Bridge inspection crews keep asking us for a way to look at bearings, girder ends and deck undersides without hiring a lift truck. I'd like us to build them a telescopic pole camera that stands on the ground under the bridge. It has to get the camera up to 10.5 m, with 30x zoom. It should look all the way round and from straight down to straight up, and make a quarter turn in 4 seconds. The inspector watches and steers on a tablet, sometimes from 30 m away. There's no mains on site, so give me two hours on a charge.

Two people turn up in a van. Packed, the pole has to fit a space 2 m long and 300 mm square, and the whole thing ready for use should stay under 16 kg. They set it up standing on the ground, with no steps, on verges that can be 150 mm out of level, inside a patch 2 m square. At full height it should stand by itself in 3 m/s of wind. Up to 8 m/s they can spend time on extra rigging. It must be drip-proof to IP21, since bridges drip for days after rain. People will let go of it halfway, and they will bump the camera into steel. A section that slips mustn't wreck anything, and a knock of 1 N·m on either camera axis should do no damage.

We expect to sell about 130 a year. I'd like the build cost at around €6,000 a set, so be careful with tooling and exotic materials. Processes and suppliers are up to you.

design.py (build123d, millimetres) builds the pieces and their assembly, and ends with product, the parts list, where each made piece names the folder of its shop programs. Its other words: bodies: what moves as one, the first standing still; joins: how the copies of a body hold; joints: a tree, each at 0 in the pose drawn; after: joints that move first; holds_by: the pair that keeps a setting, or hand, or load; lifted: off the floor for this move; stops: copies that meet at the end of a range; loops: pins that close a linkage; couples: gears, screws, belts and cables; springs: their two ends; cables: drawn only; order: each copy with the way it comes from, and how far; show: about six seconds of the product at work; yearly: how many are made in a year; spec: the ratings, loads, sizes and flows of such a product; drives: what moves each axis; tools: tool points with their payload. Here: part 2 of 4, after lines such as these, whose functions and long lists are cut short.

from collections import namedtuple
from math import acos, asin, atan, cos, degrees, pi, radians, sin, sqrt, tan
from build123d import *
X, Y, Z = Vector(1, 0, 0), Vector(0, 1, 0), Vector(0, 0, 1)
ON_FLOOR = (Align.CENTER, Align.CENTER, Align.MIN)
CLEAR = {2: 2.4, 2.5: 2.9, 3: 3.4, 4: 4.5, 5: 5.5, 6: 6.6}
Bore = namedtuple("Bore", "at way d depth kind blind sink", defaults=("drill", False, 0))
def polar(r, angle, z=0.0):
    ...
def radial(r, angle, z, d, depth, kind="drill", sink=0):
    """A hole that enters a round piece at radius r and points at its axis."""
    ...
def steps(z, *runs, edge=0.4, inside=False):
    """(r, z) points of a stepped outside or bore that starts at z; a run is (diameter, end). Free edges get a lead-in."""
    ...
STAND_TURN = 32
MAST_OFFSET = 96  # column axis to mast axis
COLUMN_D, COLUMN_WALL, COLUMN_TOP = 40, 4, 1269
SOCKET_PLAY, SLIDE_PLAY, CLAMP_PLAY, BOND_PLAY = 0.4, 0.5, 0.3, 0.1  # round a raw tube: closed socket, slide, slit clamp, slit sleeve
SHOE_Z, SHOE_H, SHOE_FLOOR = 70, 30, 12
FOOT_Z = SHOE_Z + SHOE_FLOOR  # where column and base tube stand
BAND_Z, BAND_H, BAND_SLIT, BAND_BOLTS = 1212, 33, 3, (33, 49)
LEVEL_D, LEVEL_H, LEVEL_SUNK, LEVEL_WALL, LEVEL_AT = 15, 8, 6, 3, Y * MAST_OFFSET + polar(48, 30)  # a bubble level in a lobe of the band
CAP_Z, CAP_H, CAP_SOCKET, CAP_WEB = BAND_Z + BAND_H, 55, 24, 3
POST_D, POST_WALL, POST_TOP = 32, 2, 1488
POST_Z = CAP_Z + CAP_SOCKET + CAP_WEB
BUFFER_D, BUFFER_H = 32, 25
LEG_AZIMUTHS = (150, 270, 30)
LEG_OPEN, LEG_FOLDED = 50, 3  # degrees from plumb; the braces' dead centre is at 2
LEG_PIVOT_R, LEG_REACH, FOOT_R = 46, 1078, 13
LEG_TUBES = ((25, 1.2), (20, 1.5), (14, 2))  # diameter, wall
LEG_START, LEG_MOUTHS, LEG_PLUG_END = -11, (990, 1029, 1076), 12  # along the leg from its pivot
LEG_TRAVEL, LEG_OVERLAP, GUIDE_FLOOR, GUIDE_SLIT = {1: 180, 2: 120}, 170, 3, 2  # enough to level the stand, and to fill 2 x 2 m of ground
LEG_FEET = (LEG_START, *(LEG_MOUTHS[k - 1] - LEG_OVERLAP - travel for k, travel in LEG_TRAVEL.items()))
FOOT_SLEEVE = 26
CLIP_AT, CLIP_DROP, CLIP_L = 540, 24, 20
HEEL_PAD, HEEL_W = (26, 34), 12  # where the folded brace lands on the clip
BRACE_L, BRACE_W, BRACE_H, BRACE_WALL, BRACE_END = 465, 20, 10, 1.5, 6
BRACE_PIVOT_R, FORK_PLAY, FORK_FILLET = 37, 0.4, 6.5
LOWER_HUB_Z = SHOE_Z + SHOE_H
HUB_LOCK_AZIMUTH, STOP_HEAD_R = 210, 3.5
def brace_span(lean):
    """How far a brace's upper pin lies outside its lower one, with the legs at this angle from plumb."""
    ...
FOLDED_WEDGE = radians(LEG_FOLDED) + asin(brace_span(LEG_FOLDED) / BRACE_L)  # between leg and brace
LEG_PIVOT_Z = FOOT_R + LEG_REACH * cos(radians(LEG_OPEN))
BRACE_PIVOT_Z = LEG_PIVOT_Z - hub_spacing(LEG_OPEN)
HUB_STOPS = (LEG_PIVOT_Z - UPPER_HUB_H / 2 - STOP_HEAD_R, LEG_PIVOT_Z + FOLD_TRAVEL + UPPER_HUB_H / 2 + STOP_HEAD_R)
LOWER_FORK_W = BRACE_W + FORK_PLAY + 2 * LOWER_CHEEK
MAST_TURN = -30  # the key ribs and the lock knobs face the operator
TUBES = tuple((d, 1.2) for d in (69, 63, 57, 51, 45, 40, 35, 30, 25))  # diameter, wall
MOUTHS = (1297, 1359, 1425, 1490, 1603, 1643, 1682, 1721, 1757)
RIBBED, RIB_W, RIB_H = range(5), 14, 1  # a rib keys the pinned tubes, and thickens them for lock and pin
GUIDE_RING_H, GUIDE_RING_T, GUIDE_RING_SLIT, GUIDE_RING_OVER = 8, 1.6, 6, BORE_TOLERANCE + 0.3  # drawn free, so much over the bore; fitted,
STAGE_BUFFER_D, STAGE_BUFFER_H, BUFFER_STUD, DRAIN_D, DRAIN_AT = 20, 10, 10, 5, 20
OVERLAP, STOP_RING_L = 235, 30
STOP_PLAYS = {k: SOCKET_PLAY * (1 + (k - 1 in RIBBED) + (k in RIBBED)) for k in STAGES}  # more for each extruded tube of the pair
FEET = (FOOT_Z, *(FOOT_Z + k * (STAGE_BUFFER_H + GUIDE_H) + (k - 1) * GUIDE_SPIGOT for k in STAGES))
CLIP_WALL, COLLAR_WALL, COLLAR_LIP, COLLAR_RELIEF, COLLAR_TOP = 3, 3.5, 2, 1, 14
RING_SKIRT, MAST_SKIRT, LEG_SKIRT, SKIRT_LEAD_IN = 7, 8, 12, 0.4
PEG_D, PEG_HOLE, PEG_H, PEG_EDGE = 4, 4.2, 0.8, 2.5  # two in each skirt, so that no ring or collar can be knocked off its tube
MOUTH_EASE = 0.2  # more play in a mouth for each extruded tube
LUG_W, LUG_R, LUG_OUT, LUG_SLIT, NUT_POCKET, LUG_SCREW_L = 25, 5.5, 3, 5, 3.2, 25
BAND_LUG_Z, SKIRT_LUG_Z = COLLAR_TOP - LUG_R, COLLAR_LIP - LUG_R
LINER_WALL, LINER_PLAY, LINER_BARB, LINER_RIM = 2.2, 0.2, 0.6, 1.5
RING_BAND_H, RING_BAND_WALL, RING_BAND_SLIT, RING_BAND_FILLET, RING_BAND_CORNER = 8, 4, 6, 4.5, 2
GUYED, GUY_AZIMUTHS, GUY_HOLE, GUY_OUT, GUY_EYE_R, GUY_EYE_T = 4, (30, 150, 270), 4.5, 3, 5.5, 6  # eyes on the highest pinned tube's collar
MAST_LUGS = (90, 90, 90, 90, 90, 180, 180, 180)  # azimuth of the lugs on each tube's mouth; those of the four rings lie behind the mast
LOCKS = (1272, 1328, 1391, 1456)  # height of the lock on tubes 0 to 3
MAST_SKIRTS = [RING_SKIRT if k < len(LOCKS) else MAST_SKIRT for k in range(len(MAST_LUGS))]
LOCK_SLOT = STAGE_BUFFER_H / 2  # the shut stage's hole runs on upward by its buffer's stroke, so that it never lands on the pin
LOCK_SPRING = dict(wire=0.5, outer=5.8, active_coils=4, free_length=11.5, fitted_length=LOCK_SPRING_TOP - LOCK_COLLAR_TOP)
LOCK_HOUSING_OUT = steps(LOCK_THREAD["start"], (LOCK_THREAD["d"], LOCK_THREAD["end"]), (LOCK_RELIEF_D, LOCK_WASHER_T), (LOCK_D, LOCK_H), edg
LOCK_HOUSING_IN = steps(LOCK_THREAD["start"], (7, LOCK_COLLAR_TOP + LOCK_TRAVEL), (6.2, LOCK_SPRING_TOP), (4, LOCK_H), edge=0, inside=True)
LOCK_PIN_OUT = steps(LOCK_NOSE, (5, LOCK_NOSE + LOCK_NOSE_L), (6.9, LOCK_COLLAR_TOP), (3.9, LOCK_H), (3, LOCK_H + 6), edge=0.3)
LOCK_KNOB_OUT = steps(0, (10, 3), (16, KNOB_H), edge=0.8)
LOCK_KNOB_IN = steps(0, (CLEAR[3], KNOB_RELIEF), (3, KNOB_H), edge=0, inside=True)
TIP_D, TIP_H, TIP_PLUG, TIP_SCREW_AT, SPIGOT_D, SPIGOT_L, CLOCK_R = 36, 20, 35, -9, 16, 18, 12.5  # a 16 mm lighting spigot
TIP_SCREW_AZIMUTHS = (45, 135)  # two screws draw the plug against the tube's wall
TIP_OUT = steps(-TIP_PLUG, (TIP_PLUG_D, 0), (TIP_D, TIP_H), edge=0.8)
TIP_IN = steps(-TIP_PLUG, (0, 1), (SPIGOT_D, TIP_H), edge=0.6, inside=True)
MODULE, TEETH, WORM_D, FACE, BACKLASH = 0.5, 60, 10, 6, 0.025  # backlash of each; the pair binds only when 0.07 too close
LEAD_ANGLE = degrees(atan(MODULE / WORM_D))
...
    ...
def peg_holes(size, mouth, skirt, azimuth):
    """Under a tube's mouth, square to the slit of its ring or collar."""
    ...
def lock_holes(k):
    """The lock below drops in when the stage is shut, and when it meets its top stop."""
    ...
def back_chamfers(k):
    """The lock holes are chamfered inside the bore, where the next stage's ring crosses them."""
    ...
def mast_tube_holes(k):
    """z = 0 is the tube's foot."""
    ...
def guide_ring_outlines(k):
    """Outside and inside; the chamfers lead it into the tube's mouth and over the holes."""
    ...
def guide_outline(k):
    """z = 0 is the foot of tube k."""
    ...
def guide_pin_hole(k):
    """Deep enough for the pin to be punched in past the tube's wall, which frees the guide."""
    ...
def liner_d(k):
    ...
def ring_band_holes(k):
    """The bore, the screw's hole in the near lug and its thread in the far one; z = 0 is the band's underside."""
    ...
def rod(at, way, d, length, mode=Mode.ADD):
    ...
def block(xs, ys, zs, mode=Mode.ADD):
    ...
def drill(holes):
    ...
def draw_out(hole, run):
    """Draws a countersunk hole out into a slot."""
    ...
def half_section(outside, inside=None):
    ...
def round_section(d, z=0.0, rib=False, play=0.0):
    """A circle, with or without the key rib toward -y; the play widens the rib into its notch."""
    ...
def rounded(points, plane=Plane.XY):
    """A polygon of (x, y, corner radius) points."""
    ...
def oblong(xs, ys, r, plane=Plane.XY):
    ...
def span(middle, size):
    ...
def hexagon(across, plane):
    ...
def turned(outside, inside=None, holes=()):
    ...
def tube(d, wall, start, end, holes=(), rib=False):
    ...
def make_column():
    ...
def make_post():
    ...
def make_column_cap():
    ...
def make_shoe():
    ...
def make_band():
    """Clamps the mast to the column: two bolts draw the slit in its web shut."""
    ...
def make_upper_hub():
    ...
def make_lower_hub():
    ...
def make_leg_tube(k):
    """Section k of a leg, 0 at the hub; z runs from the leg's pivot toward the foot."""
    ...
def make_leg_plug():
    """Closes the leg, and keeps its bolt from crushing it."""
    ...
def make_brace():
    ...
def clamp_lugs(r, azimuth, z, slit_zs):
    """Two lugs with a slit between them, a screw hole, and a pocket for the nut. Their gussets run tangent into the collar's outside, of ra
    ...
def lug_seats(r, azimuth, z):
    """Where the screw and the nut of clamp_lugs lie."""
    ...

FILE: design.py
def make_leg_clip():
    """Clamps the leg, and carries the brace in a fork on its underside. Folded, the brace lands on its heel, short of dead centre."""
    d = LEG_TUBES[0][0]
    r = d / 2 + CLIP_WALL
    pad = [(CLIP_DROP + z * tan(FOLDED_WEDGE) - BRACE_H / 2 / cos(FOLDED_WEDGE), z, 0) for z in HEEL_PAD]
    with BuildPart() as clip:
        Cylinder(r, CLIP_L)
        cheek = [(0, -CLIP_L / 2, 0), (CLIP_DROP + 7, -7, 6), (CLIP_DROP + 7, 7, 6), (0, CLIP_L / 2, 0)]
        extrude(rounded(cheek, Plane.XZ), LOWER_FORK_W / 2, both=True)
        block((r, 2 * CLIP_DROP), span(0, BRACE_W + FORK_PLAY), span(0, CLIP_L), Mode.SUBTRACT)
        extrude(rounded([(d / 4, 0, 0), (r, 0, 0), *pad, (d / 4, HEEL_PAD[1], 0)], Plane.XZ), HEEL_W / 2, both=True)
        clamp_lugs(r, 180, 0, span(0, CLIP_L))
        drill([Bore(-Z * CLIP_L / 2, Z, d + CLAMP_PLAY, CLIP_L / 2 + HEEL_PAD[1], sink=d + 1.2), Bore(Vector(CLIP_DROP, LOWER_FORK_W / 2, 0), -Y, 4.2, LOWER_FORK_W)])
    return clip.part


# ---------------------------------------------------------------- telescopes
def peg():
    """Stands on z = 0; its -x side is a ramp."""
    with BuildPart() as piece:
        rod(-Z, Z, PEG_D, PEG_H + 1)
        extrude(rounded([(-PEG_D / 2, 0, 0), (0, PEG_H, 0), (-PEG_D / 2, PEG_H, 0)], Plane.XZ), PEG_D, both=True, mode=Mode.SUBTRACT)
    return piece.part


def mouth_features(size, inner, skirt, azimuth, ribs, stud):
    """The bores of a ring or collar, the slot that frees its upper part, and its pegs. The skirt springs on until they drop in, and is bolted to 0.25 N m, with thread lock."""
    r, entry = size[0] / 2 + COLLAR_WALL, size[0] / 2 + SKIRT_LEAD_IN
    extrude(round_section(size[0], 0, ribs[0], CLAMP_PLAY), -2 * skirt, mode=Mode.SUBTRACT)  # at the tube's size, so that the bolt leaves the lip its play
    revolve(half_section([(entry, -2 * skirt), (entry, -skirt), (size[0] / 2, SKIRT_LEAD_IN - skirt)]), Axis.Z, mode=Mode.SUBTRACT)
    extrude(round_section(inner + SLIDE_PLAY + MOUTH_EASE * sum(ribs), 0, ribs[1], SLIDE_PLAY), COLLAR_LIP + COLLAR_RELIEF, mode=Mode.SUBTRACT)
    extrude(round_section(inner + CLAMP_PLAY + MOUTH_EASE * ribs[1], 0, ribs[1], CLAMP_PLAY), COLLAR_TOP, mode=Mode.SUBTRACT)
    relief = Plane(Z * COLLAR_LIP, x_dir=polar(1, azimuth), z_dir=Z)
    extrude(oblong((-r / 3, 2 * r), span(0, 3 * r), 0, relief), COLLAR_RELIEF, dir=Z, mode=Mode.SUBTRACT)
    with Locations([Plane(hole.at, x_dir=Z, z_dir=hole.way) for hole in peg_holes(size, 0, skirt, azimuth)]):
        add(stud)


def collar(size, inner, skirt, azimuth, ribs=(False, False), eyes=()):
    """A slit double clamp on a tube's mouth (z = 0): the skirt grips that tube, and the band above it the next."""
    r, stud = size[0] / 2 + COLLAR_WALL, peg()
    with BuildPart() as piece:
        revolve(half_section(steps(-skirt, (2 * r, COLLAR_TOP), edge=0.8)), Axis.Z)
        for z in (BAND_LUG_Z, SKIRT_LUG_Z):
            clamp_lugs(r, azimuth, z, (-2 * skirt, COLLAR_TOP))
        for a in eyes:
            with BuildSketch(Plane(-Z * skirt, x_dir=polar(1, a), z_dir=Z)):
                SlotCenterPoint((r, 0), (r + GUY_OUT, 0), 2 * GUY_EYE_R)
            extrude(amount=GUY_EYE_T)
            drill([Bore(polar(r + GUY_OUT, a, -skirt), Z, GUY_HOLE, GUY_EYE_T, sink=GUY_HOLE + 1)])
        mouth_features(size, inner, skirt, azimuth, ribs, stud)
    return piece.part


def make_leg_guide(k):
    """A sleeve on the tube's upper end. It guides, and meets the collar's lip at full length; its slit lets it spring on, and the air pass"""
    d = LEG_TUBES[k][0]
    with BuildPart() as guide:
        extrude(round_section(bore_of(LEG_TUBES[k - 1]) - SLIDE_PLAY, -GUIDE_FLOOR), GUIDE_FLOOR + LEG_OVERLAP)
        chamfer(guide.edges().group_by(Axis.Z)[0], 0.6)
        extrude(round_section(d + BOND_PLAY), LEG_OVERLAP, mode=Mode.SUBTRACT)
        block(span(0, GUIDE_SLIT), (-d, 0), (-GUIDE_FLOOR, LEG_OVERLAP), Mode.SUBTRACT)
    return guide.part


def make_leg_collar(k):
    return collar(LEG_TUBES[k], LEG_TUBES[k + 1][0], LEG_SKIRT, 0)


def make_mast_tube(k):
    with BuildPart() as piece:
        add(tube(*TUBES[k], 0, MOUTHS[k] - FEET[k], mast_tube_holes(k) + back_chamfers(k), k in RIBBED))
        if lock_holes(k):
            draw_out(back_chamfers(k)[0], Z * LOCK_SLOT)
    return piece.part


def make_mast_guide(k):
    """Its spigot is turned to suit each lot of tube. Pinned in the tube's foot, it can't pass the next mouth even if the stop ring lets go"""
    return turned(guide_outline(k), holes=[GUIDE_STUD, guide_pin_hole(k)])


def make_guide_ring(k):
    """Wider than a lock hole. The air behind it presses it out too, and its slit is the stage's drain"""
    with BuildPart() as ring:
        revolve(half_section(*guide_ring_outlines(k)), Axis.Z)
        block(span(0, GUIDE_RING_SLIT), (0, TUBES[k][0]), (0, GUIDE_RING_H), Mode.SUBTRACT)
    return ring.part


def make_mast_stop(k):
    """A slit ring that is bonded round tube k, and meets the next mouth's lip at full height; z = 0 is its top"""
    d = TUBES[k][0]
    with BuildPart() as ring:
        extrude(round_section(bore_of(TUBES[k - 1]) - STOP_PLAYS[k]), -STOP_RING_L)
        extrude(round_section(d + BOND_PLAY), -STOP_RING_L, mode=Mode.SUBTRACT)
        block(span(0, RIB_W + SOCKET_PLAY if k in RIBBED else GUIDE_SLIT), (-d, 0), (-STOP_RING_L, 0), Mode.SUBTRACT)
    return ring.part


def make_mast_collar(k):
    return collar(TUBES[k], TUBES[k + 1][0], MAST_SKIRTS[k], MAST_LUGS[k], (k in RIBBED, k + 1 in RIBBED), GUY_AZIMUTHS * (k == GUYED))


def make_mast_ring(k):
    """A skirt and a lip as on a collar, and a slit liner whose rim keeps the band on. Its notch keys the rib, so that the lock finds its hole."""
    r, stud, rim = TUBES[k][0] / 2 + COLLAR_WALL, peg(), COLLAR_LIP + RING_BAND_H + CLAMP_PLAY
    barb = [(liner_d(k) / 2 + out, z) for out, z in ((0, COLLAR_LIP), (0, rim), (LINER_BARB, rim), (LINER_BARB, rim + 0.5), (0, rim + LINER_RIM))]
    with BuildPart() as ring:
        revolve(half_section(steps(-RING_SKIRT, (2 * r, COLLAR_LIP), edge=0.8) + barb), Axis.Z)
        clamp_lugs(r, MAST_LUGS[k], SKIRT_LUG_Z, (-2 * RING_SKIRT, COLLAR_TOP))
        mouth_features(TUBES[k], TUBES[k + 1][0], RING_SKIRT, MAST_LUGS[k], (True, True), stud)
    return ring.part


def ring_band_outline(k):
    bore, screw, _ = ring_band_holes(k)
    r = bore.d / 2 + RING_BAND_WALL
    with BuildSketch() as outline:
        Circle(r)
        add(oblong(span(0, LUG_W), (0, screw.at.Y + LUG_R), RING_BAND_CORNER))
        fillet([v for v in outline.vertices() if abs(abs(v.X) - LUG_W / 2) < 0.01 and v.Y < r], RING_BAND_FILLET)
    return outline.sketch


def make_ring_band(k):
    """Drawn tight, it holds the stage at any height and leaves the mouth no play"""
    with BuildPart() as band:
        extrude(ring_band_outline(k), RING_BAND_H)
        block(span(0, RING_BAND_SLIT), (0, TUBES[k][0]), (0, RING_BAND_H), Mode.SUBTRACT)
        drill(ring_band_holes(k))
    return band.part


def make_lock_housing():
    return turned(LOCK_HOUSING_OUT, LOCK_HOUSING_IN, [TOMMY_HOLE])


def make_lock_pin():
    return turned(LOCK_PIN_OUT)


def make_lock_knob():
    return turned(LOCK_KNOB_OUT, LOCK_KNOB_IN)


def make_lock_spring():
    return tube(LOCK_SPRING["outer"], LOCK_SPRING["wire"], 0, LOCK_SPRING["fitted_length"])


def make_tip_fitting():
    return turned(TIP_OUT, TIP_IN, TIP_HOLES)


# ---------------------------------------------------------------- worm drive
def drive_shaft(outside, inside, holes):
    with BuildPart() as shaft:
        revolve(half_section(outside, inside), Axis.Z)
        block((STEM_FLAT, STEM_D), span(0, STEM_D), (FLAT_FROM, STEM_END), Mode.SUBTRACT)
        drill(holes)
    return shaft.part


def make_pan_spindle():
    return drive_shaft(SPINDLE_OUT, None, SPINDLE_HOLES)


def make_tilt_shaft():
    return drive_shaft(TILT_SHAFT_OUT, TILT_SHAFT_IN, TILT_SHAFT_HOLES)


def make_cartridge():
    return turned(CARTRIDGE_OUT, CARTRIDGE_IN, CARTRIDGE_HOLES)


def make_inner_spacer():
    return turned(*INNER_SPACER)


def make_outer_spacer():
    return turned(*OUTER_SPACER)


def make_thrust_collar():
    return turned(*THRUST_COLLAR)


def keyed_hole():
    """The stem's section with its flat, and play."""
    with BuildSketch() as hole:
        Circle(STEM_D / 2 + 0.1)
        with Locations((STEM_FLAT + 0.1 + STEM_D / 2, 0)):
            Rectangle(STEM_D, STEM_D, mode=Mode.SUBTRACT)
    return hole.sketch


def make_clutch_plate():
    with BuildPart() as plate:
        Cylinder(PLATE_D / 2, PLATE_T, align=ON_FLOOR)
        extrude(keyed_hole(), PLATE_T, mode=Mode.SUBTRACT)
    return plate.part


def make_home_flag():
    with BuildPart() as flag:
        with BuildSketch():
            Circle(FLAG_R)
            Rectangle(4 * FLAG_R, 2 * FLAG_R, rotation=FLAG_EDGE, align=(Align.CENTER, Align.MAX), mode=Mode.SUBTRACT)
            Circle(PLATE_D / 2 - 1)
        extrude(amount=FLAG_T)
        extrude(keyed_hole(), FLAG_T, mode=Mode.SUBTRACT)
    return flag.part


def wheel_outline(z, turn):
    """Involute teeth of 20 degrees, one of them centred on the angle turn."""
    base, tip, root = WHEEL_D / 2 * cos(radians(20)), WHEEL_D / 2 + MODULE, WHEEL_D / 2 - 1.25 * MODULE
    involute = lambda r: degrees(tan(acos(base / r)) - acos(base / r))
    half = lambda r: 90 / TEETH - degrees(BACKLASH / WHEEL_D) + involute(WHEEL_D / 2) - involute(r)
    with BuildSketch(Plane.XY.offset(z)) as outline:
        with BuildLine():
            for a in (turn + 360 * n / TEETH for n in range(TEETH)):
                ThreePointArc(*(polar(r, a - half(r)) for r in (root, WHEEL_D / 2, tip)))
                Line(polar(tip, a - half(tip)), polar(tip, a + half(tip)))
                ThreePointArc(*(polar(r, a + half(r)) for r in (tip, WHEEL_D / 2, root)))
                Line(polar(root, a + half(root)), polar(root, a + 360 / TEETH - half(root)))
        make_face()
    return outline.sketch


def make_worm_wheel():
    twist = degrees(FACE * tan(radians(LEAD_ANGLE)) / WHEEL_D)
    with BuildPart() as wheel:
        loft([wheel_outline(0, -twist), wheel_outline(FACE, twist)], ruled=True)
        revolve(half_section(WHEEL_BLANK[1]), Axis.Z, mode=Mode.SUBTRACT)
    return wheel.part


def worm_gap(r):
    """Half the width of the worm's groove at radius r."""
    return LEAD / 4 + BACKLASH / 2 + (r - WORM_D / 2) * tan(radians(20))


def make_worm():
    """One right-hand start; z = 0 is the middle of the mesh, +z is toward the motor."""
    root, over = WORM_ROOT / 2, WORM_D / 2 + MODULE + 0.15
    with BuildPart() as groove:
        with BuildLine() as path:
            Helix(LEAD, LEAD, WORM_D / 2)
        with BuildSketch(Plane.XZ):
            Polygon((root, -worm_gap(root)), (over, -worm_gap(over)), (over, worm_gap(over)), (root, worm_gap(root)), align=None)
        sweep(path=path.line, is_frenet=True)
    with BuildPart() as worm:
        revolve(half_section(WORM_OUT, WORM_IN), Axis.Z)
        for turn in range(-5, 5):
            with Locations((0, 0, turn * LEAD)):
                add(groove.part, mode=Mode.SUBTRACT)
        drill([*WORM_HOLES, TAIL_HOLE])
    return worm.part


def make_worm_mount():
    """Carries the motor on a plate and the worm's tail bearing in an ear."""
    (left, right), back = span(-CENTRES, MOTOR_W), MOTOR_Y - MOUNT_PLATE
    ear = span(-CENTRES, 2 * EAR_R)
    base = [(left, MOUNT_END, 4), (ear[1], MOUNT_END, 4), (ear[1], 0, 0), (MOUNT_SIDE, 0, 0), (MOUNT_SIDE, back, 4.5), (right, back, 0), (right, MOTOR_Y, 0), (left, MOTOR_Y, 0)]
    with BuildPart() as mount:
        extrude(rounded(base), MOUNT_BASE, dir=Z)
        Cylinder(CARTRIDGE_D / 2 + 0.5, MOUNT_BASE, align=ON_FLOOR, mode=Mode.SUBTRACT)
        block((left, right), (back, MOTOR_Y), (0, 2 * MESH_Z))
        block(ear, (EAR_Y - EAR_T, EAR_Y), (0, EAR_TOP))
        drill(MOUNT_HOLES + KEEPER_HOLES)
    return mount.part


def sensor_post():
    extrude(oblong(span(SENSOR_X, SENSOR_W), SENSOR_POST, 1.5), SENSOR_Z, dir=Z)


# ---------------------------------------------------------------- turret
def housing_outline(z, more=0.0):
    left, right, front, back = TURRET_LEFT - more, TURRET_RIGHT + more, TURRET_FRONT - more, TURRET_BACK + more
    return rounded([(left, front, 0), (right, front, -front), (right, back, TURRET_CORNER + more), (left, back, 0)], Plane.XY.offset(z))

def make_pan_housing():
    right, front, back, r = TURRET_RIGHT - TURRET_WALL, TURRET_FRONT + TURRET_WALL, TURRET_BACK - TURRET_WALL, POCKET_R
    lug_x, lug_y = BOARD_POSTS[1][0] - BOARD_LUG, span(BOARD_POSTS[1][1], 2 * BOARD_LUG + 1)
    pocket = [(LEDGE_X, front, r), (3, front, r), (right, -1, r), (right, lug_y[0], r), (lug_x, lug_y[0], 1.5), (lug_x, lug_y[1], 1.5), (right, lug_y[1], r), (right, back, r), (LEDGE_X, back, r)]
    with BuildPart() as housing:
        extrude(housing_outline(-DRIVE_WALL), DRIVE_WALL + RIM_Z, dir=Z)
        extrude(rounded(pocket), RIM_Z, dir=Z, mode=Mode.SUBTRACT)
        sensor_post()
        for x, y in BOARD_POSTS:
            rod((x, y, RIM_Z), Z, BOARD_POST_D, YOKE_FOOT)
        drill([*PAN_HOUSING_HOLES, PAN_DRAIN])
    return housing.part


def make_yoke():
    """The tilt drive's wall, with a foot (toward +x) and two cheeks."""
    front, back, foot = TURRET_FRONT + TURRET_WALL, TURRET_BACK - TURRET_WALL, -SEAM_Z - YOKE_FOOT
    with BuildPart() as yoke:
        block((-YOKE_TOP, -SEAM_Z), (TURRET_FRONT, TURRET_BACK), (-DRIVE_WALL, YOKE_DEPTH))
        extrude(oblong((-2 * YOKE_TOP, foot), (front, back), POCKET_R), YOKE_DEPTH, dir=Z, mode=Mode.SUBTRACT)
        sensor_post()
        drill(YOKE_HOLES)
    return yoke.part


def make_hood():
    """Laps the yoke on all sides and sheds drips past the pan housing; its notch passes the tilt bearing, the stop and the drum's screws."""
    left, front, back = TURRET_LEFT - HOOD_OUT, TURRET_FRONT - HOOD_OUT, TURRET_BACK + HOOD_OUT
    with BuildPart() as hood:
        extrude(rounded([(left, front, 0), (DRUM_X, front, 2.4), (DRUM_X, back, 6), (left, back, 0)], Plane.XY.offset(HOOD_SKIRT)), HOOD_TOP - HOOD_SKIRT, dir=Z)
        fillet([e for e in hood.edges().group_by(Axis.Z)[-1] if e.center().X > left + 1], 2.2)
        room = [(left + HOOD_WALL, front + HOOD_WALL, 0), (DRUM_X - HOOD_WALL, front + HOOD_WALL, 0.5), (DRUM_X - HOOD_WALL, back - HOOD_WALL, TURRET_CORNER), (left + HOOD_WALL, back - HOOD_WALL, 0)]
        extrude(rounded(room, Plane.XY.offset(HOOD_SKIRT + HOOD_WALL)), HOOD_TOP - HOOD_SKIRT - 2 * HOOD_WALL, dir=Z, mode=Mode.SUBTRACT)
        extrude(housing_outline(HOOD_SKIRT, HOOD_GAP), HOOD_WALL, dir=Z, mode=Mode.SUBTRACT)
        notch = oblong((-FLANGE_D / 2 - 1, STOP_R + STOP_D / 2 + 1), (2 * HOOD_SKIRT, DRUM_BOLT_R + 4), 15, Plane.YZ.offset(left))
        extrude(notch, HOOD_WALL, dir=X, mode=Mode.SUBTRACT)
        for y, way in ((front, Y), (back, -Y)):
            for z in HOOD_SCREW_ZS:
                rod((HOOD_SCREW_X, y, z), way, 8, HOOD_OUT)
                rod((HOOD_SCREW_X, y, z), way, CLEAR[3], HOOD_OUT, Mode.SUBTRACT)
        wall = Plane.YZ.offset(DRUM_X)
        rod(wall.origin, X, DRUM_BORE - 0.3, RADIO_Z)  # pilot for the drum, and seat of the radio
        rod(wall.origin + X * RADIO_Z, -X, 14, RADIO_Z + HOOD_WALL, Mode.SUBTRACT)
        for p in RADIO_SCREWS:
            rod(wall.from_local_coords((*p, RADIO_Z)), -X, 1.8, RADIO_Z + HOOD_WALL, Mode.SUBTRACT)
        for hole in DRUM_HOLES:
            rod(wall.from_local_coords(hole.at), -X, CLEAR[3], HOOD_WALL, Mode.SUBTRACT)
    return hood.part


def make_lead_holder():
    """Holds the grommet before the tilt shaft's end. Its foot lies under a screw of the motor board, and hooks over the board's edge"""
    (x, y), floor, edge = BOARD_ON_YOKE[0], MOTOR_BOARD_Z + BOARD_T, MOTOR_BOARD[1][0] - CLAMP_PLAY / 2
    foot_x, foot_y, r = (x - BOARD_LUG, GROMMET_X + GROMMET_L), (edge - HOLDER_FOOT, y + BOARD_LUG), GROMMET_D / 2 + HOLDER_WALL
    arm = [(foot_y[0], floor, 0), (foot_y[1], floor, 0), (0, -r, 0), (-r, 0, 0), (foot_y[0], floor + HOLDER_FOOT, 0)]
    with BuildPart() as holder:
        block(foot_x, foot_y, (floor, floor + HOLDER_FOOT))
        block(foot_x, (foot_y[0], edge), (floor - BOARD_T + CLAMP_PLAY, floor))
        extrude(rounded(arm, Plane.YZ.offset(GROMMET_X)), GROMMET_L, dir=X)
        rod(X * GROMMET_X, X, 2 * r, GROMMET_L)
        drill([Bore(X * (GROMMET_X + GROMMET_L), -X, GROMMET_D, GROMMET_L, sink=GROMMET_D + 0.8), Bore(Vector(x, y, floor), Z, CLEAR[3], HOLDER_FOOT)])
    return holder.part


def make_drum():
    return turned(DRUM_OUT, DRUM_IN, DRUM_HOLES)


def make_radome():
    return turned(RADOME_OUT, RADOME_IN)


def board(outline, holes, d=3.2):
    with BuildPart() as piece:
        extrude(outline, BOARD_T, dir=Z)
        drill([Bore(Vector(p), Z, d, BOARD_T) for p in holes])
    return piece.part


def make_motor_board():
    (left, right), (front, back) = MOTOR_BOARD
    return board(rounded([(left, front, 2), (right, front, MOTOR_BOARD_CORNER), (right, back, 2), (left, back, 2)]), BOARD_POSTS + BOARD_ON_YOKE)


def make_power_board():
    return board(oblong(*(span(0, size) for size in POWER_BOARD), 2), POWER_HOLES)


def make_relay_board():
    return board(oblong(*(span(0, size) for size in RELAY_BOARD), 2), RELAY_HOLES, 2.7)


# ---------------------------------------------------------------- camera
def case_outline(z, wall=0.0, front_wall=0.0):
    front, back, top, bottom = CASE_FRONT + front_wall, CASE_BACK - wall, CASE_TOP - wall, CASE_BOTTOM + wall
    chin_back, chin_bottom, r = CHIN_BACK - wall, CHIN_BOTTOM + wall, CASE_CORNER - wall
    return rounded([(front, chin_bottom, 1), (chin_back, chin_bottom, r), (chin_back, bottom, CASE_CORNER + wall), (back, bottom, r), (back, top, r), (front, top, 1)], Plane.XY.offset(z))


def make_camera_plate():
    with BuildPart() as plate:
        extrude(case_outline(0), CAMERA_PLATE_T, dir=Z)
        with BuildSketch(Plane.XY.offset(CAMERA_PLATE_T)):  # groove for the tilt stop
            SlotArc(CenterArc((0, 0), STOP_R, -91, 182, mode=Mode.PRIVATE), STOP_GROOVE_W)
        extrude(amount=-STOP_GROOVE_DEPTH, mode=Mode.SUBTRACT)
        drill(CAMERA_PLATE_HOLES)
    return plate.part


def hatch_outline(z, more=0.0):
    return oblong(*((a - more, b + more) for a, b in HATCH), 2 + more, Plane.XY.offset(z))


def make_camera_shell():
    inside, front = SHELL_WALL - SHELL_W, CASE_FRONT + SHELL_FRONT_WALL
    pack_x, pack_y, pack_floor = span(PACK_X, PACK[0] + 0.6), span(0, PACK[1] + 0.6), PAD_FITTED - SHELL_W + PACK[2]
    with BuildPart() as shell:
        extrude(case_outline(-SHELL_W), SHELL_W - GASKET_FITTED, dir=Z)
        chamfer(shell.edges().group_by(Axis.Z)[0], 0.8)
        extrude(case_outline(inside, SHELL_WALL, SHELL_FRONT_WALL), -inside, dir=Z, mode=Mode.SUBTRACT)
        for x, y in SHELL_SCREWS:  # the bosses stand proud of the rim, and set the gasket's squeeze
            rod((x, y, -GASKET_T - 0.5), -Z, 9, 11)
            rod((x, y, 0), -Z, 7, GASKET_T + 0.5)
            rod((x, y, 0), -Z, 2.3, 10.5, Mode.SUBTRACT)
        for x, y in COVER_SCREWS:
            rod((x, y, -SHELL_W), Z, 9, 8)
            rod((x, y, -SHELL_W), Z, 4, 6, Mode.SUBTRACT)
        # battery bay
        block((pack_x[0] - 2, CASE_BACK - 1), (pack_y[0] - 2, pack_y[1] + 2), (pack_floor - 50, pack_floor + 2))
        block(pack_x, pack_y, (-SHELL_W / 1.2, pack_floor), Mode.SUBTRACT)
        extrude(hatch_outline(-SHELL_W), SHELL_WALL, dir=Z, mode=Mode.SUBTRACT)
        extrude(hatch_outline(-SHELL_W, GASKET_W + 0.4), GASKET_FITTED, dir=Z, mode=Mode.SUBTRACT)
        # windows
        rod((CASE_FRONT, 0, LENS_Z), X, APERTURE_D, SHELL_FRONT_WALL, Mode.SUBTRACT)
        rod((CASE_FRONT, 0, LENS_Z), X, WINDOW_D + 1, GLASS_T + 0.3, Mode.SUBTRACT)
        block((CASE_FRONT, CASE_FRONT + GLASS_T + 0.3), span(CHIN_Y, CHIN_GLASS[1] + 1), span(-SHELL_W / 2, CHIN_GLASS[0] + 1), Mode.SUBTRACT)
        block((CASE_FRONT, front), span(CHIN_Y, RANGER[1] - 2), span(RANGER_Z, RANGER[2]), Mode.SUBTRACT)
        for z in LAMP_ZS:
            rod((CASE_FRONT, CHIN_Y, z), X, LAMP_D - 1, SHELL_FRONT_WALL, Mode.SUBTRACT)
        rod((CASE_FRONT, CAMERA_PIPE_AT[1], CAMERA_PIPE_AT[0]), X, PIPE_HOLE, SHELL_FRONT_WALL, Mode.SUBTRACT)
        for y in LENS_PANEL_SCREWS + CHIN_PANEL_SCREWS:
            for z in PANEL_SCREW_ZS:
                rod((front, y, z), X, 5, 2)
                rod((CASE_FRONT, y, z), X, 1.8, 6, Mode.SUBTRACT)
        block((CASE_BACK - SHELL_WALL, CASE_BACK), span(SWITCH_Y, SWITCH_HOLE[1]), span(LENS_Z, SWITCH_HOLE[0]), Mode.SUBTRACT)
        rod((CASE_BACK, JACK_Y, LENS_Z), -X, JACK_D + CLAMP_PLAY, SHELL_WALL, Mode.SUBTRACT)
    return shell.part


def front_panel(ys, screws):
    """x lies across the camera as its z does, y is up."""
    extrude(oblong((-SHELL_W + 1, CAMERA_PLATE_T), ys, 2), PANEL_T, dir=Z)
    drill([Bore(Vector(z, y), Z, CLEAR[2], PANEL_T) for y in screws for z in PANEL_SCREW_ZS])


def make_lens_panel():
    with BuildPart() as panel:
        front_panel(LENS_PANEL, LENS_PANEL_SCREWS)
        rod((LENS_Z, 0, 0), Z, APERTURE_D, PANEL_T, Mode.SUBTRACT)
        rod(CAMERA_PIPE_AT, Z, PIPE_HOLE + CLAMP_PLAY, PANEL_T, Mode.SUBTRACT)
    return panel.part


def make_chin_panel():
    with BuildPart() as panel:
        front_panel(CHIN_PANEL, CHIN_PANEL_SCREWS)
        extrude(oblong(span(RANGER_Z, RANGER[2]), span(CHIN_Y, RANGER[1] - 2), 2), PANEL_T, dir=Z, mode=Mode.SUBTRACT)
        for z in LAMP_ZS:
            rod((z, CHIN_Y, 0), Z, LAMP_D - 1, PANEL_T, Mode.SUBTRACT)
    return panel.part


def make_side_cover():
    with BuildPart() as cover:
        extrude(oblong(*COVER, 6), COVER_T, dir=Z)
        drill([Bore(Vector(p), Z, CLEAR[3], COVER_T) for p in COVER_SCREWS])
    return cover.part


def make_cover_gasket():
    with BuildPart() as gasket:
        extrude(hatch_outline(0, GASKET_W), GASKET_T, dir=Z)
        extrude(hatch_outline(0, 0.5), GASKET_T, dir=Z, mode=Mode.SUBTRACT)
    return gasket.part


def make_shell_gasket():
    with BuildPart() as gasket:
        extrude(case_outline(0), GASKET_T, dir=Z)
        extrude(case_outline(0, SHELL_WALL, SHELL_FRONT_WALL), GASKET_T, dir=Z, mode=Mode.SUBTRACT)
    return gasket.part


def make_battery_pad():
    with BuildPart() as pad:
        extrude(oblong(span(0, PAD[0]), span(0, PAD[1]), 2), PAD[2], dir=Z)
    return pad.part


def bent_strip(line, plane, width, holes):
    with BuildPart() as strip:
        with BuildSketch(plane):
            with BuildLine():
                FilletPolyline(*line, radius=BEND_R + SHEET_T / 2)
            trace(line_width=SHEET_T)
        extrude(amount=width, dir=plane.z_dir)
        drill(holes)
    return strip.part


def make_cradle():
    """A foot on the camera plate, a shelf for the zoom block and an upright for the power board"""
    return bent_strip(CRADLE_LINE, CRADLE_PLANE, CRADLE_X[1] - CRADLE_X[0], CRADLE_HOLES)


def make_chin_bracket():
    """Carries the lamps, whose heat it leads to the camera plate, and the rangefinder"""
    return bent_strip(CHIN_LINE, CHIN_PLANE, CHIN_W, CHIN_HOLES)


# ---------------------------------------------------------------- relay
def relay_outline(y, wall=0.0):
    low, high, r = RELAY_W / 2 - wall, RELAY_W / 2 + RELAY_SWELL - wall, 3 - wall
    right = [(low, wall, r), (low, RELAY_STEP + wall, 0), (high, RELAY_STEP + wall, 0), (high, RELAY_H - wall, r)]
    return rounded(right + [(-x, z, corner) for x, z, corner in right[::-1]], Plane.XZ.offset(-y))


def make_relay_case():
    front, back, floor = -RELAY_D / 2, RELAY_D / 2, RELAY_WALL - RELAY_D / 2
    pack_x, pack_z = span(0, RELAY_PACK[0] + 0.6), span(RELAY_PACK_Z, RELAY_PACK[2] + 0.6)
    with BuildPart() as case:
        extrude(relay_outline(front), RELAY_D - GASKET_FITTED, dir=Y)
        chamfer([e for e in case.edges().group_by(Axis.Y)[0] if e.center().Z < RELAY_STEP - 1], 1)
        extrude(oblong(span(0, RELAY_W + 2 * RELAY_SWELL), (RELAY_STEP, RELAY_H), 3, Plane.XZ.offset(-front)), RELAY_BROW, dir=-Y)
        extrude(relay_outline(floor, RELAY_WALL), RELAY_D, dir=Y, mode=Mode.SUBTRACT)
        for x, z in LID_SCREWS:  # the bosses stand proud of the rim, and set the gasket's squeeze
            rod((x, floor, z), Y, 10, back - floor - GASKET_T - 0.5)
            rod((x, back, z), -Y, 7.5, GASKET_T + 0.5)
            rod((x, back, z), -Y, 4, 6, Mode.SUBTRACT)
        for y, z in BRACKET_BOLTS:
            rod((-RELAY_W / 2, y, z), X, 10, 9)
            rod((-RELAY_W / 2, y, z), X, 5, 7.5, Mode.SUBTRACT)
        # battery bay and posts for the boards
        block((pack_x[0] - 2, pack_x[1] + 2), (floor, 3), (pack_z[0] - 2, pack_z[1] + 2))
        block(pack_x, (back - PAD_FITTED - RELAY_PACK[1], back), pack_z, Mode.SUBTRACT)
        for x, z in [(-x, RELAY_BOARD_Z + y) for x, y in RELAY_HOLES] + list(REPEATER_SCREWS):
            rod((x, floor, z), Y, 5.5, RELAY_SEAT_Y - floor)
            rod((x, RELAY_SEAT_Y, z), -Y, 1.8, 5.6, Mode.SUBTRACT)
        block(span(0, SWITCH_HOLE[0]), (front, floor), span(RELAY_SWITCH_Z, SWITCH_HOLE[1]), Mode.SUBTRACT)
        rod(X * RELAY_JACK_X, Z, JACK_D + CLAMP_PLAY, RELAY_WALL, Mode.SUBTRACT)
        rod((RELAY_PIPE_AT[0], floor, RELAY_PIPE_AT[1]), -Y, PIPE_HOLE, RELAY_WALL + RELAY_BROW, Mode.SUBTRACT)
        for side in (-1, 1):
            rod((side * (RELAY_W / 2 + RELAY_SWELL), 0, ANTENNA_Z), -X * side, 6.4, RELAY_WALL, Mode.SUBTRACT)
    return case.part


def make_relay_lid():
    with BuildPart() as lid:
        extrude(relay_outline(0).rotate(Axis.X, -90), LID_T, dir=Z)
        drill([Bore(Vector(p), Z, CLEAR[3], LID_T) for p in LID_SCREWS])
    return lid.part


def make_relay_gasket():
    with BuildPart() as gasket:
        extrude(relay_outline(0).rotate(Axis.X, -90), GASKET_T, dir=Z)
        extrude(relay_outline(0, RELAY_WALL).rotate(Axis.X, -90), GASKET_T, dir=Z, mode=Mode.SUBTRACT)
    return gasket.part


def make_relay_bracket():
    """A socket for the post, an arm with a gusset, and a flange for the case; z = 0 is the case's underside."""
    face, (low, high) = RELAY_X - RELAY_W / 2, (BRACKET_Z - RELAY_Z, BRACKET_TOP - RELAY_Z)
    with BuildPart() as bracket:
        revolve(half_section(steps(low, (2 * BRACKET_R, high), edge=2)), Axis.Z)
        block((0, face - 1), span(0, BRACKET_W - 6), (low + 2, high - 2))
        extrude(oblong(span(0, BRACKET_W), (4, RELAY_STEP - 1), 4, Plane.YZ.offset(face)), BRACKET_FLANGE, dir=-X)
        extrude(rounded([(6, high - 3, 0), (face - 1, high - 3, 0), (face - 1, RELAY_STEP - 2, 0), (face - BRACKET_FLANGE, RELAY_STEP - 2, 0)], Plane.XZ), 4, both=True)
        drill([Bore(Z * low, Z, POST_D + SLIDE_PLAY, POST_TOP - BRACKET_Z, sink=POST_D + 2), radial(BRACKET_R, -90, BRACKET_LOCK_Z - RELAY_Z, CLEAR[6], 10)])
        extrude(oblong(*(span(0, size + CLAMP_PLAY) for size in POST_NUT[:2]), 0, POST_NUT_SEAT), POST_D / 2, dir=Y, mode=Mode.SUBTRACT)
        drill([Bore(Vector(face, y, z), -X, CLEAR[4], BRACKET_FLANGE) for y, z in BRACKET_BOLTS])
    return bracket.part


def shank(d, length, top=0.0):
    return [(0.38 * d, -length), (d / 2, 0.12 * d - length), (d / 2, top)]


def socket_screw(profile, key, depth):
    with BuildPart() as screw:
        revolve(half_section(profile), Axis.Z)
        extrude(hexagon(key, Plane.XY.offset(profile[-1][1])), -depth, mode=Mode.SUBTRACT)
    return screw.part


def make_cap_screw(d, length):
    head, key = {2: (3.8, 1.5), 2.5: (4.5, 2), 3: (5.5, 2.5), 4: (7, 3), 5: (8.5, 4), 6: (10, 5)}[d]
    return socket_screw(shank(d, length) + [(head / 2, 0), (head / 2, 0.9 * d), (0.45 * head, d)], key, 0.55 * d)


def make_button_screw(d, length):
    head, high, key = {3: (5.7, 1.65, 2), 4: (7.6, 2.2, 2.5)}[d]
    dome = [(head / 2, 0), (head / 2, 0.15 * high), (0.45 * head, 0.4 * high), (0.35 * head, 0.75 * high), (0.22 * head, high)]
    return socket_screw(shank(d, length) + dome, key, 0.6 * high)


def make_sunk_screw(d, length):
    return socket_screw(shank(d, length, -0.62 * d) + [(1.12 * d, 0)], d / 2 + 0.5, 0.44 * d)


def make_set_screw(d, length):
    return socket_screw(shank(d, length), d / 2, 0.39 * length)


def make_tapping_screw(d, length):
    head, high = 1.9 * d, 0.83 * d
    with BuildPart() as screw:
        revolve(half_section([(0.1 * d, -length), (d / 2, 0.8 * d - length), (d / 2, 0), (head / 2, 0), (head / 2, 0.58 * high), (0.33 * head, high)]), Axis.Z)
        for long, wide in ((d, d / 4), (d / 4, d)):
            block(span(0, long), span(0, wide), (0.46 * high, high), Mode.SUBTRACT)
    return screw.part


THUMB = {3: (12, 2.5, 6, 2.5), 4: (16, 3.5, 8, 9.5), 6: (24, 5, 12, 15)}  # head, rim, neck, height: DIN 653 M3, DIN 464 M4 and M6


def make_thumb_screw(d, length):
    head, rim, neck, high = THUMB[d]
    stem = [(neck / 2, 0), (neck / 2, high - rim)] if high > rim else []
    with BuildPart() as screw:
        revolve(half_section(shank(d, length) + stem + steps(high - rim, (head, high))), Axis.Z)
        with Locations((0, 0, high - rim)), PolarLocations(head / 2 + 0.15, 18):
            Cylinder(head / 24, rim, align=ON_FLOOR, mode=Mode.SUBTRACT)
    return screw.part


def make_nut(d, across, high, insert=0.0):
    bevel = 0.062 * across
    with BuildPart() as nut:
        extrude(hexagon(across, Plane.XY), high)
        revolve(half_section([(across / 2, 0), (0.58 * across, bevel), (0.58 * across, high - bevel), (across / 2, high)]), Axis.Z, mode=Mode.INTERSECT)
        if insert:
            revolve(half_section([(0.47 * across, high), (0.4 * across, high + insert)]), Axis.Z)
        rod(Z * 0, Z, d, high + insert, Mode.SUBTRACT)
    return nut.part


def make_post_nut():
    with BuildPart() as nut:
        Box(*POST_NUT, align=ON_FLOOR)
        rod(Z * 0, Z, 6, POST_NUT[2], Mode.SUBTRACT)
    return nut.part


def make_sleeve(outside, bore, start, end, edge=0.0):
    return turned(steps(start, (outside, end), edge=edge), steps(start, (bore, end), edge=edge, inside=True))


def make_clinch_nut(d):
    return turned(steps(-0.9, (CLINCH_HOLE, 0), (6.3, 1.5), edge=0), [(d / 2, -0.9), (d / 2, 1.5)])


def make_dowel(d, length):
    return turned(steps(0, (d, length), edge=d / 10))


def make_lead_grommet():
    """Grips both leads where they leave the tilt shaft, so that they stay with the turret and the shaft turns round them"""
    with BuildPart() as grommet:
        Cylinder(GROMMET_D / 2 + 0.2, GROMMET_L, align=ON_FLOOR)
        with BuildSketch():
            SlotOverall(5.9, 2.9, rotation=90)
        extrude(amount=GROMMET_L, mode=Mode.SUBTRACT)
    return grommet.part


def make_bulk_capacitor():
    with BuildPart() as capacitor:
        Box(*BULK_BASE, align=ON_FLOOR)
        Cylinder(BULK_D / 2, BULK_H, align=ON_FLOOR)
    return capacitor.part


def make_light_pipe(length):
    with BuildPart() as pipe:
        revolve(half_section(steps(-length, (PIPE_D, 0), (PIPE_HEAD_D, PIPE_HEAD_H), edge=0.3)), Axis.Z)
    return pipe.part


def make_level():
    with BuildPart() as level:
        Cylinder(LEVEL_D / 2, LEVEL_H, align=ON_FLOOR)
        fillet(level.edges().sort_by(Axis.Z)[-1], 1)
    return level.part


def make_jack():
    return turned(steps(-JACK_L, (6.5, -8), (JACK_D, 0), (10, 2), edge=0), steps(-JACK_L, (0, -7), (5.7, 2), edge=0, inside=True))


def make_snap_ring():
    with BuildPart() as ring:
        add(make_sleeve(RING_GROOVE_D, 23.6, 0, SNAP_RING_W))
        block((0, RING_GROOVE_D), span(0, 5), (0, SNAP_RING_W), Mode.SUBTRACT)
    return ring.part


def make_lip_seal():
    outside, lip = BEARING_OD / 2, SHOULDER_D / 2
    return turned([(outside, 0), (outside, SEAL_W - 0.4), (outside - 0.4, SEAL_W)], [(lip, 0), (lip, 0.8), (lip + 1.5, 2.5), (lip + 1.5, SEAL_W)])


def make_disc_spring():
    """DIN 2093 C20, 1.15 high when free, drawn as fitted."""
    return turned([(10, 0), (10, SPRING_T)], [(5.1, SPRING_H - SPRING_T), (5.1, SPRING_H)])


def make_foot():
    socket = LEG_MOUTHS[2] - LEG_REACH
    with BuildPart() as foot:
        Sphere(FOOT_R)
        revolve(half_section([(11.5, -FOOT_SLEEVE), (12, 1 - FOOT_SLEEVE), (12, -18), (11, -16), (11, -10), (12.5, -2)]), Axis.Z)
        rod(Z * socket, -Z, LEG_TUBES[2][0] - 0.5, 30, Mode.SUBTRACT)
    return foot.part


def make_buffer(d, high):
    with BuildPart() as buffer:
        revolve(half_section([(0.44 * d, -high), (d / 2, 0)]), Axis.Z)
        fillet(buffer.edges().sort_by(Axis.Z)[0], d / 8)
        rod(Z * 0, Z, 6, BUFFER_STUD)
    return buffer.part


def make_motor_stator():
    """z = 0 is the mounting face, the shaft points to -z, and the lead leaves toward +x."""
    with BuildPart() as stator:
        for start, length, corner in ((0, 8, 2), (8, MOTOR_L - 17, 4), (MOTOR_L - 9, 9, 2)):
            with BuildSketch(Plane.XY.offset(start)) as section:
                Rectangle(MOTOR_W, MOTOR_W)
                chamfer(section.vertices(), corner)
            extrude(amount=length)
        rod(Z * 0, -Z, MOTOR_PILOT, 2)
        rod(-Z * 2, Z, MOTOR_SHAFT + 0.1, MOTOR_L, Mode.SUBTRACT)
        rod(Z * 8, Z, 15.4, MOTOR_L - 17, Mode.SUBTRACT)
        drill(STATOR_HOLES)
    return stator.part


def make_motor_rotor():
    with BuildPart() as rotor:
        rod(-Z * MOTOR_SHAFT_L, Z, MOTOR_SHAFT, MOTOR_SHAFT_L + MOTOR_L - 2.2)
        rod(Z * 8.2, Z, 15, MOTOR_L - 17.4)
        block((MOTOR_FLAT, MOTOR_SHAFT), span(0, MOTOR_SHAFT), (-MOTOR_SHAFT_L, -4), Mode.SUBTRACT)
    return rotor.part


def make_home_sensor():
    with BuildPart() as sensor:
        zs = (SENSOR_Z, SENSOR_Z + SENSOR_H)
        block(span(SENSOR_X, SENSOR_W), (17, SENSOR_POST[1]), zs)
        block(span(SENSOR_X, 4), (11.5, 17), zs)
        block(span(SENSOR_X, 4), (11.5, 16), span(FLAG_Z + FLAG_T / 2, 2), Mode.SUBTRACT)
        drill([Bore(Vector(SENSOR_X, y, SENSOR_Z), Z, 2.2, SENSOR_H) for y in SENSOR_SCREWS])
    return sensor.part


def make_zoom_block():
    """The lens looks along -x from x = 0."""
    with BuildPart() as body:
        block((8, BLOCK_L), span(0, BLOCK_H), span(0, BLOCK_W))
        chamfer(body.edges().filter_by(Axis.X), 2)
        revolve(half_section(steps(0, (LENS_D + 2, 8), edge=0.8)).rotate(Axis.Y, 90), Axis.X)
        rod(X * 0, X, LENS_D - 4, 1.5, Mode.SUBTRACT)
        rod(X * 1.5, X, 30.2, 16.5 + ZOOM_TRAVEL, Mode.SUBTRACT)
        drill(BLOCK_HOLES)
    return body.part


def make_zoom_lens():
    with BuildPart() as lens:
        with BuildSketch(Plane.XY):
            with BuildLine():
                ThreePointArc((4, 0), (4.5, 7.5), (6, 15))
                Polyline((6, 15), (18, 15), (18, 0), (4, 0))
            make_face()
        revolve(axis=Axis.X)
    return lens.part


def make_video_encoder():
    """x along the lens, z across, y up from the top of the zoom block."""
    with BuildPart() as module:
        block(span(0, ENCODER_W), (3, 4.6), span(0, ENCODER_W))
        block(span(0, ENCODER_W), (4.6, ENCODER_H), span(0, 24))
        for x, z in ENCODER_SCREWS:
            rod((x - ENCODER_X, 0, z - LENS_Z), Y, 4.5, 3)
            rod((x - ENCODER_X, 0, z - LENS_Z), Y, 2.2, 4.6, Mode.SUBTRACT)
        block(span(0, 14), (4.6, ENCODER_H), (-ENCODER_W / 2, -12))
    return module.part


def make_rangefinder():
    with BuildPart() as module:
        block((BLOCK_FRONT, BLOCK_FRONT + RANGER[0]), span(0, RANGER[1]), span(0, RANGER[2]))
        for y, d in ((3.5, 9), (-5.5, 5)):
            rod((BLOCK_FRONT, y, 0), X, d, 1.5, Mode.SUBTRACT)
        drill([Bore(Vector(x, 0, RANGER[2] / 2), -Z, RANGER_HOLE, RANGER[2]) for x in CHIN_NUTS])
    return module.part


def make_lamp():
    length = CHIN_WEB_X - BLOCK_FRONT
    return turned(steps(0, (LAMP_D, length)), [(0, 0), (0, length - 5), (3, length - 5), (LAMP_D / 2 - 1, length)], LAMP_HOLES)


def make_box(sizes, r):
    with BuildPart() as box:
        Box(*sizes)
        if r:
            fillet(box.edges().filter_by(Axis.Z if sizes[2] == max(sizes) else Axis.X), r)
    return box.part


def make_glass(outline):
    with BuildPart() as pane:
        extrude(outline, GLASS_T, dir=Z)
    return pane.part


def make_switch():
    with BuildPart() as switch:
        block(span(0, SWITCH_HOLE[0]), span(0, SWITCH_HOLE[1]), (-11, 0))
        block(span(0, 21), span(0, 15), (0, 2))
        extrude(rounded([(-8, 2, 0), (8, 2, 0), (8, 5, 0), (0, 3, 0), (-8, 2.6, 0)], Plane.XZ), 5, both=True)
        block(span(0, 7.8), span(0, 4.8), (-17, -11))
        barb, behind_wall = SWITCH_HOLE[0] / 2 + 0.4, -SHELL_WALL - 0.05
        extrude(rounded([(-barb, behind_wall, 0), (0.5 - barb, -7, 0), (barb - 0.5, -7, 0), (barb, behind_wall, 0)], Plane.XZ), 2, both=True)
    return switch.part


def make_antenna(length, d):
    return turned([(3, -7), (3, 0), (d / 2, 0), (d / 2, 0.2 * length), (d / 3, 0.25 * length), (d / 4, length - 1), (d / 6, length)])


def make_radio():
    with BuildPart() as module:
        block(span(0, RADIO_W), span(0, RADIO_W), (0, 1.6))
        block(span(0, 14), span(0, 14), (1.6, 4))
        block((9, 12), span(0, 3), (1.6, 8.5))
        drill([Bore(Vector(p), Z, 2.4, 1.6) for p in RADIO_SCREWS])
    return module.part


def make_repeater():
    with BuildPart() as module:
        block(span(0, REPEATER[0]), (0, BOARD_T), span(0, REPEATER[2]))
        block(span(0, REPEATER[0] - 14), (BOARD_T, REPEATER[1]), span(0, REPEATER[2] - 2))
        drill([Bore(Vector(x, 0, z - ANTENNA_Z), Y, 2.4, BOARD_T) for x, z in REPEATER_SCREWS])
    return module.part


def make_socket(series, pins, side):
    """A JST PH or EH header with its keyed plug; the origin lies between its pins. A side entry opens toward -y."""
    w, (front, rear) = series.pitch * (pins - 1) + 2 * series.ends, series.sides
    with BuildPart() as socket:
        if side:
            block(span(0, w), (-series.mouth, series.back), (0, series.high))
            block(span(0, w - 0.4), (-series.mouth - PLUG_OUT, 0), (0.8, series.high - 0.4))
            block(span(0, w - 4), (-series.mouth, -2), (series.high - 0.4, series.high), Mode.SUBTRACT)
        else:
            block(span(0, w), (front, rear), (0, 6))
            block(span(0, w - 0.4), (front + 0.4, rear - 0.4), (6, TOP_SOCKET_H))
            block(span(0, w - 4), (rear - 0.4, rear), (2, 6), Mode.SUBTRACT)
    return socket.part


def socket_name(series, pins, side):
    return f"{'Side' if side else 'Top'} {'EH ' * (series == EH)}socket {pins}"


LAMP_HOLES = [Bore(Y * y, Z, 2.5, 5) for y in span(0, LAMP_PITCH)]
STATOR_HOLES = [Bore(Vector(x, y, 0), Z, 2.5, 4) for x in span(0, MOTOR_HOLES) for y in span(0, MOTOR_HOLES)]

BLOCK_HOLES = [Bore(Vector(x - BLOCK_FRONT, -BLOCK_H / 2, z - LENS_Z), Y, 2, 4) for x, z in BLOCK_SCREWS]
BLOCK_HOLES += [Bore(Vector(x - BLOCK_FRONT, BLOCK_H / 2, z - LENS_Z), -Y, 2, 4.5) for x, z in ENCODER_SCREWS]


# ---------------------------------------------------------------- where things lie
def seat(at, out):
    return Location(Plane(Vector(at), z_dir=out))


def into(hole, raised=0.0):
    """A screw's place at the mouth of a hole."""
    return seat(hole.at - hole.way * raised, -hole.way)


def behind(hole):
    """A nut's place at the far end of a hole."""
    return seat(hole.at + hole.way * hole.depth, hole.way)


def power_socket(ref):
    """Where a side socket lies on the power board, with its mouth at the board's edge."""
    (series, _), x, edge = POWER_SOCKETS[ref]
    return Location((x, edge * (POWER_BOARD[1] / 2 - series.mouth), BOARD_T), (0, 0, 90 + 90 * edge))


STAND = Rot(0, 0, STAND_TURN)
MAST = STAND * Pos(0, MAST_OFFSET, 0) * Rot(0, 0, MAST_TURN)
UPPER_HUB, LOWER_HUB, SHOE, BAND, CAP = (STAND * Pos(0, 0, z) for z in (LEG_PIVOT_Z, LOWER_HUB_Z, SHOE_Z, BAND_Z, CAP_Z))
LEGS = [UPPER_HUB * Rot(0, 0, a) * Pos(LEG_PIVOT_R, 0, 0) * Rot(0, 180 - LEG_OPEN, 0) for a in LEG_AZIMUTHS]
CLIPS = [leg * Pos(0, 0, CLIP_AT) for leg in LEGS]
BRACES = [STAND * Rot(0, 0, a) * Pos(BRACE_PIVOT_R, 0, BRACE_PIVOT_Z) * Rot(0, degrees(asin(brace_span(LEG_OPEN) / BRACE_L)), 0) for a in LEG_AZIMUTHS]
CLIP_PIVOT = Bore(Vector(CLIP_DROP, LOWER_FORK_W / 2, 0), -Y, 4, LOWER_FORK_W)
LOCK_SEATS = [MAST * seat((0, -crest(k), z), -Y) for k, z in enumerate(LOCKS)]
TUBE_FEET = [MAST * Pos(0, 0, z) for z in FEET]
TIP = MAST * Pos(0, 0, MOUTHS[-1])
TIP_SCREW_SEATS = [TIP * seat(polar(TUBES[-1][0] / 2, a, TIP_SCREW_AT), polar(1, a)) for a in TIP_SCREW_AZIMUTHS]
HEAD = STAND * Pos(0, MAST_OFFSET, HEAD_Z)
PAN = HEAD * Pos(0, 0, PAN_Z)
TILT = HEAD * Location(Plane((TILT_X, 0, 0), x_dir=-Z, z_dir=X))
DRIVES = (PAN, TILT)
WORM = Location(Plane((-CENTRES, 0, MESH_Z), x_dir=X, z_dir=Y))
MOTOR = WORM * Pos(0, 0, MOTOR_Y)
KEEPER_SEATS = (*map(behind, KEEPER_HOLES), seat((-CENTRES, EAR_Y - TAIL_W, MESH_Z), -Y))  # two on the tail bearing's outer ring, one on its inner
DRUM = HEAD * Location(Plane.YZ.offset(DRUM_X))
ON_MOTOR_BOARD = HEAD * Pos(0, 0, MOTOR_BOARD_Z)
CAMERA = HEAD * Location(Plane.YZ.offset(CAMERA_X))
FRONT = CAMERA * Location(Plane((CASE_FRONT, 0, 0), x_dir=Z, z_dir=-X))
ON_POWER_BOARD = CAMERA * Location(Plane((*POWER_BOARD_AT, POWER_BOARD_Z), x_dir=-X, z_dir=-Z))
RELAY = STAND * Pos(RELAY_X, 0, RELAY_Z)
BRACKET = STAND * Pos(0, 0, RELAY_Z)
ON_RELAY_BOARD = RELAY * Location(Plane((0, RELAY_SEAT_Y, RELAY_BOARD_Z), x_dir=-X, z_dir=Y))
LID = RELAY * Location(Plane((0, RELAY_D / 2, 0), x_dir=-X, z_dir=Y))
JACK_SEATS = (CAMERA * seat((CASE_BACK, JACK_Y, LENS_Z), X), RELAY * seat(X * RELAY_JACK_X, -Z))
# the collars: the legs' upper three, their lower three, the mast's eight; then the screw and nut seats of their skirts, and of their bands
COLLARS = [(leg * Pos(0, 0, LEG_MOUTHS[k]), LEG_TUBES[k][0], 0) for k in (0, 1) for leg in LEGS]
COLLARS += [(MAST * Pos(0, 0, MOUTHS[k]), TUBES[k][0], a) for k, a in enumerate(MAST_LUGS)]
SKIRT_SEATS, COLLAR_SEATS = ([[mouth * s for s in lug_seats(d / 2 + COLLAR_WALL, a, z)] for mouth, d, a in COLLARS] for z in (SKIRT_LUG_Z, BAND_LUG_Z))
LEG_COLLARS = len(LEGS) * len(LEG_TRAVEL)
RING_BANDS = [MAST * Pos(0, 0, MOUTHS[k] + COLLAR_LIP) for k in range(len(LOCKS))]
COLLAR_SEATS[LEG_COLLARS:LEG_COLLARS + len(LOCKS)] = [[band * into(ring_band_holes(k)[1]), None] for k, band in enumerate(RING_BANDS)]  # these are tapped, and have no nut
NUTTED = [n for n, (_, nut) in enumerate(COLLAR_SEATS, 1) if nut is not None]
CLIP_SEATS = [[clip * s for s in lug_seats(LEG_TUBES[0][0] / 2 + CLIP_WALL, 180, 0)] for clip in CLIPS]
LOCK_SCREW_L = 12


def each(piece, places):
    return [place * piece for place in places]


def in_drives(piece, *places):
    return each(piece, [drive * place for drive in DRIVES for place in places or [Pos()]])


def top_sockets(*kind):
    boards = ((ON_MOTOR_BOARD, MOTOR_SOCKETS), (ON_RELAY_BOARD, RELAY_SOCKETS))
    return each(make_socket(*kind, False), [on * Pos(x, y, BOARD_T) for on, sockets in boards for its, x, y in sockets.values() if its == kind])


def side_sockets(*kind):
    return each(make_socket(*kind, True), [ON_POWER_BOARD * power_socket(ref) for ref, (its, _, _) in POWER_SOCKETS.items() if its == kind])


def up(z):
    return Pos(0, 0, z)


if __name__ == "__main__":
    knob, button6, small_tapping = make_lock_knob(), make_button_screw(3, 6), make_tapping_screw(2.2, 6.5)
    assembly = Compound(children=[
        SHOE * make_shoe(),  # Shoe-1
        SHOE * make_buffer(BUFFER_D, BUFFER_H),  # Buffer-1
        STAND * up(FOOT_Z) * make_column(),  # Column-1
        *each(make_sunk_screw(4, 12), [SHOE * into(h, -0.05) for h in SHOE_SCREWS] + [LOWER_HUB * into(h, -0.05) for h in LOWER_HUB_SCREWS]),  # Column screw
        *each(make_cap_screw(4, 5), [STAND * seat(polar(COLUMN_D / 2, 90, z), Y) for z in HUB_STOPS]),  # Hub stop
        LOWER_HUB * make_lower_hub(),  # Lower hub-1
        UPPER_HUB * make_upper_hub(),  # Upper hub-1
        *each(make_thumb_screw(6, LOCK_SCREW_L), [UPPER_HUB * seat(polar(COLUMN_D / 2 + LOCK_SCREW_L, HUB_LOCK_AZIMUTH), polar(1, HUB_LOCK_AZIMUTH)),
                                                  TIP * seat((0, NECK_D / 2 + LOCK_SCREW_L, TIP_LOCK_Z), Y), STAND * seat((0, -POST_D / 2 - LOCK_SCREW_L, BRACKET_LOCK_Z), -Y)]),  # Lock screw
        BAND * make_band(),  # Band-1
        BAND * Pos(LEVEL_AT) * up(BAND_H - LEVEL_SUNK) * make_level(),  # Level-1
        *each(make_cap_screw(5, 35), [BAND * into(h) for h in BAND_SCREWS]),  # Band bolt
        *each(make_nut(5, 8, 4.7, 1.5), [BAND * behind(h) for h in BAND_SCREWS]),  # Band nut
        CAP * make_column_cap(),  # Column cap-1
        *each(make_set_screw(5, 6), [CAP * seat(polar(d / 2 + 6, a, z), polar(1, a)) for a, z, d in CAP_GRIPS]),  # Cap set screw
        STAND * up(POST_Z) * make_post(),  # Post-1
        *each(make_leg_tube(0), LEGS),  # Upper leg
        *each(make_leg_tube(1), LEGS),  # Middle leg
        *each(make_leg_tube(2), LEGS),  # Lower leg
        *each(make_leg_plug(), LEGS),  # Leg plug
        *each(make_leg_guide(1), [leg * up(LEG_FEET[1]) for leg in LEGS]),  # Middle leg guide
        *each(make_leg_guide(2), [leg * up(LEG_FEET[2]) for leg in LEGS]),  # Lower leg guide
        *each(make_leg_collar(0), [leg * up(LEG_MOUTHS[0]) for leg in LEGS]),  # Upper leg collar
        *each(make_leg_collar(1), [leg * up(LEG_MOUTHS[1]) for leg in LEGS]),  # Middle leg collar
        *each(make_foot(), [leg * up(LEG_REACH) for leg in LEGS]),  # Foot
        *each(make_leg_clip(), CLIPS),  # Leg clip
        *each(make_cap_screw(4, LUG_SCREW_L), [screw for screw, _ in CLIP_SEATS]),  # Clip screw
        *each(make_brace(), BRACES),  # Brace
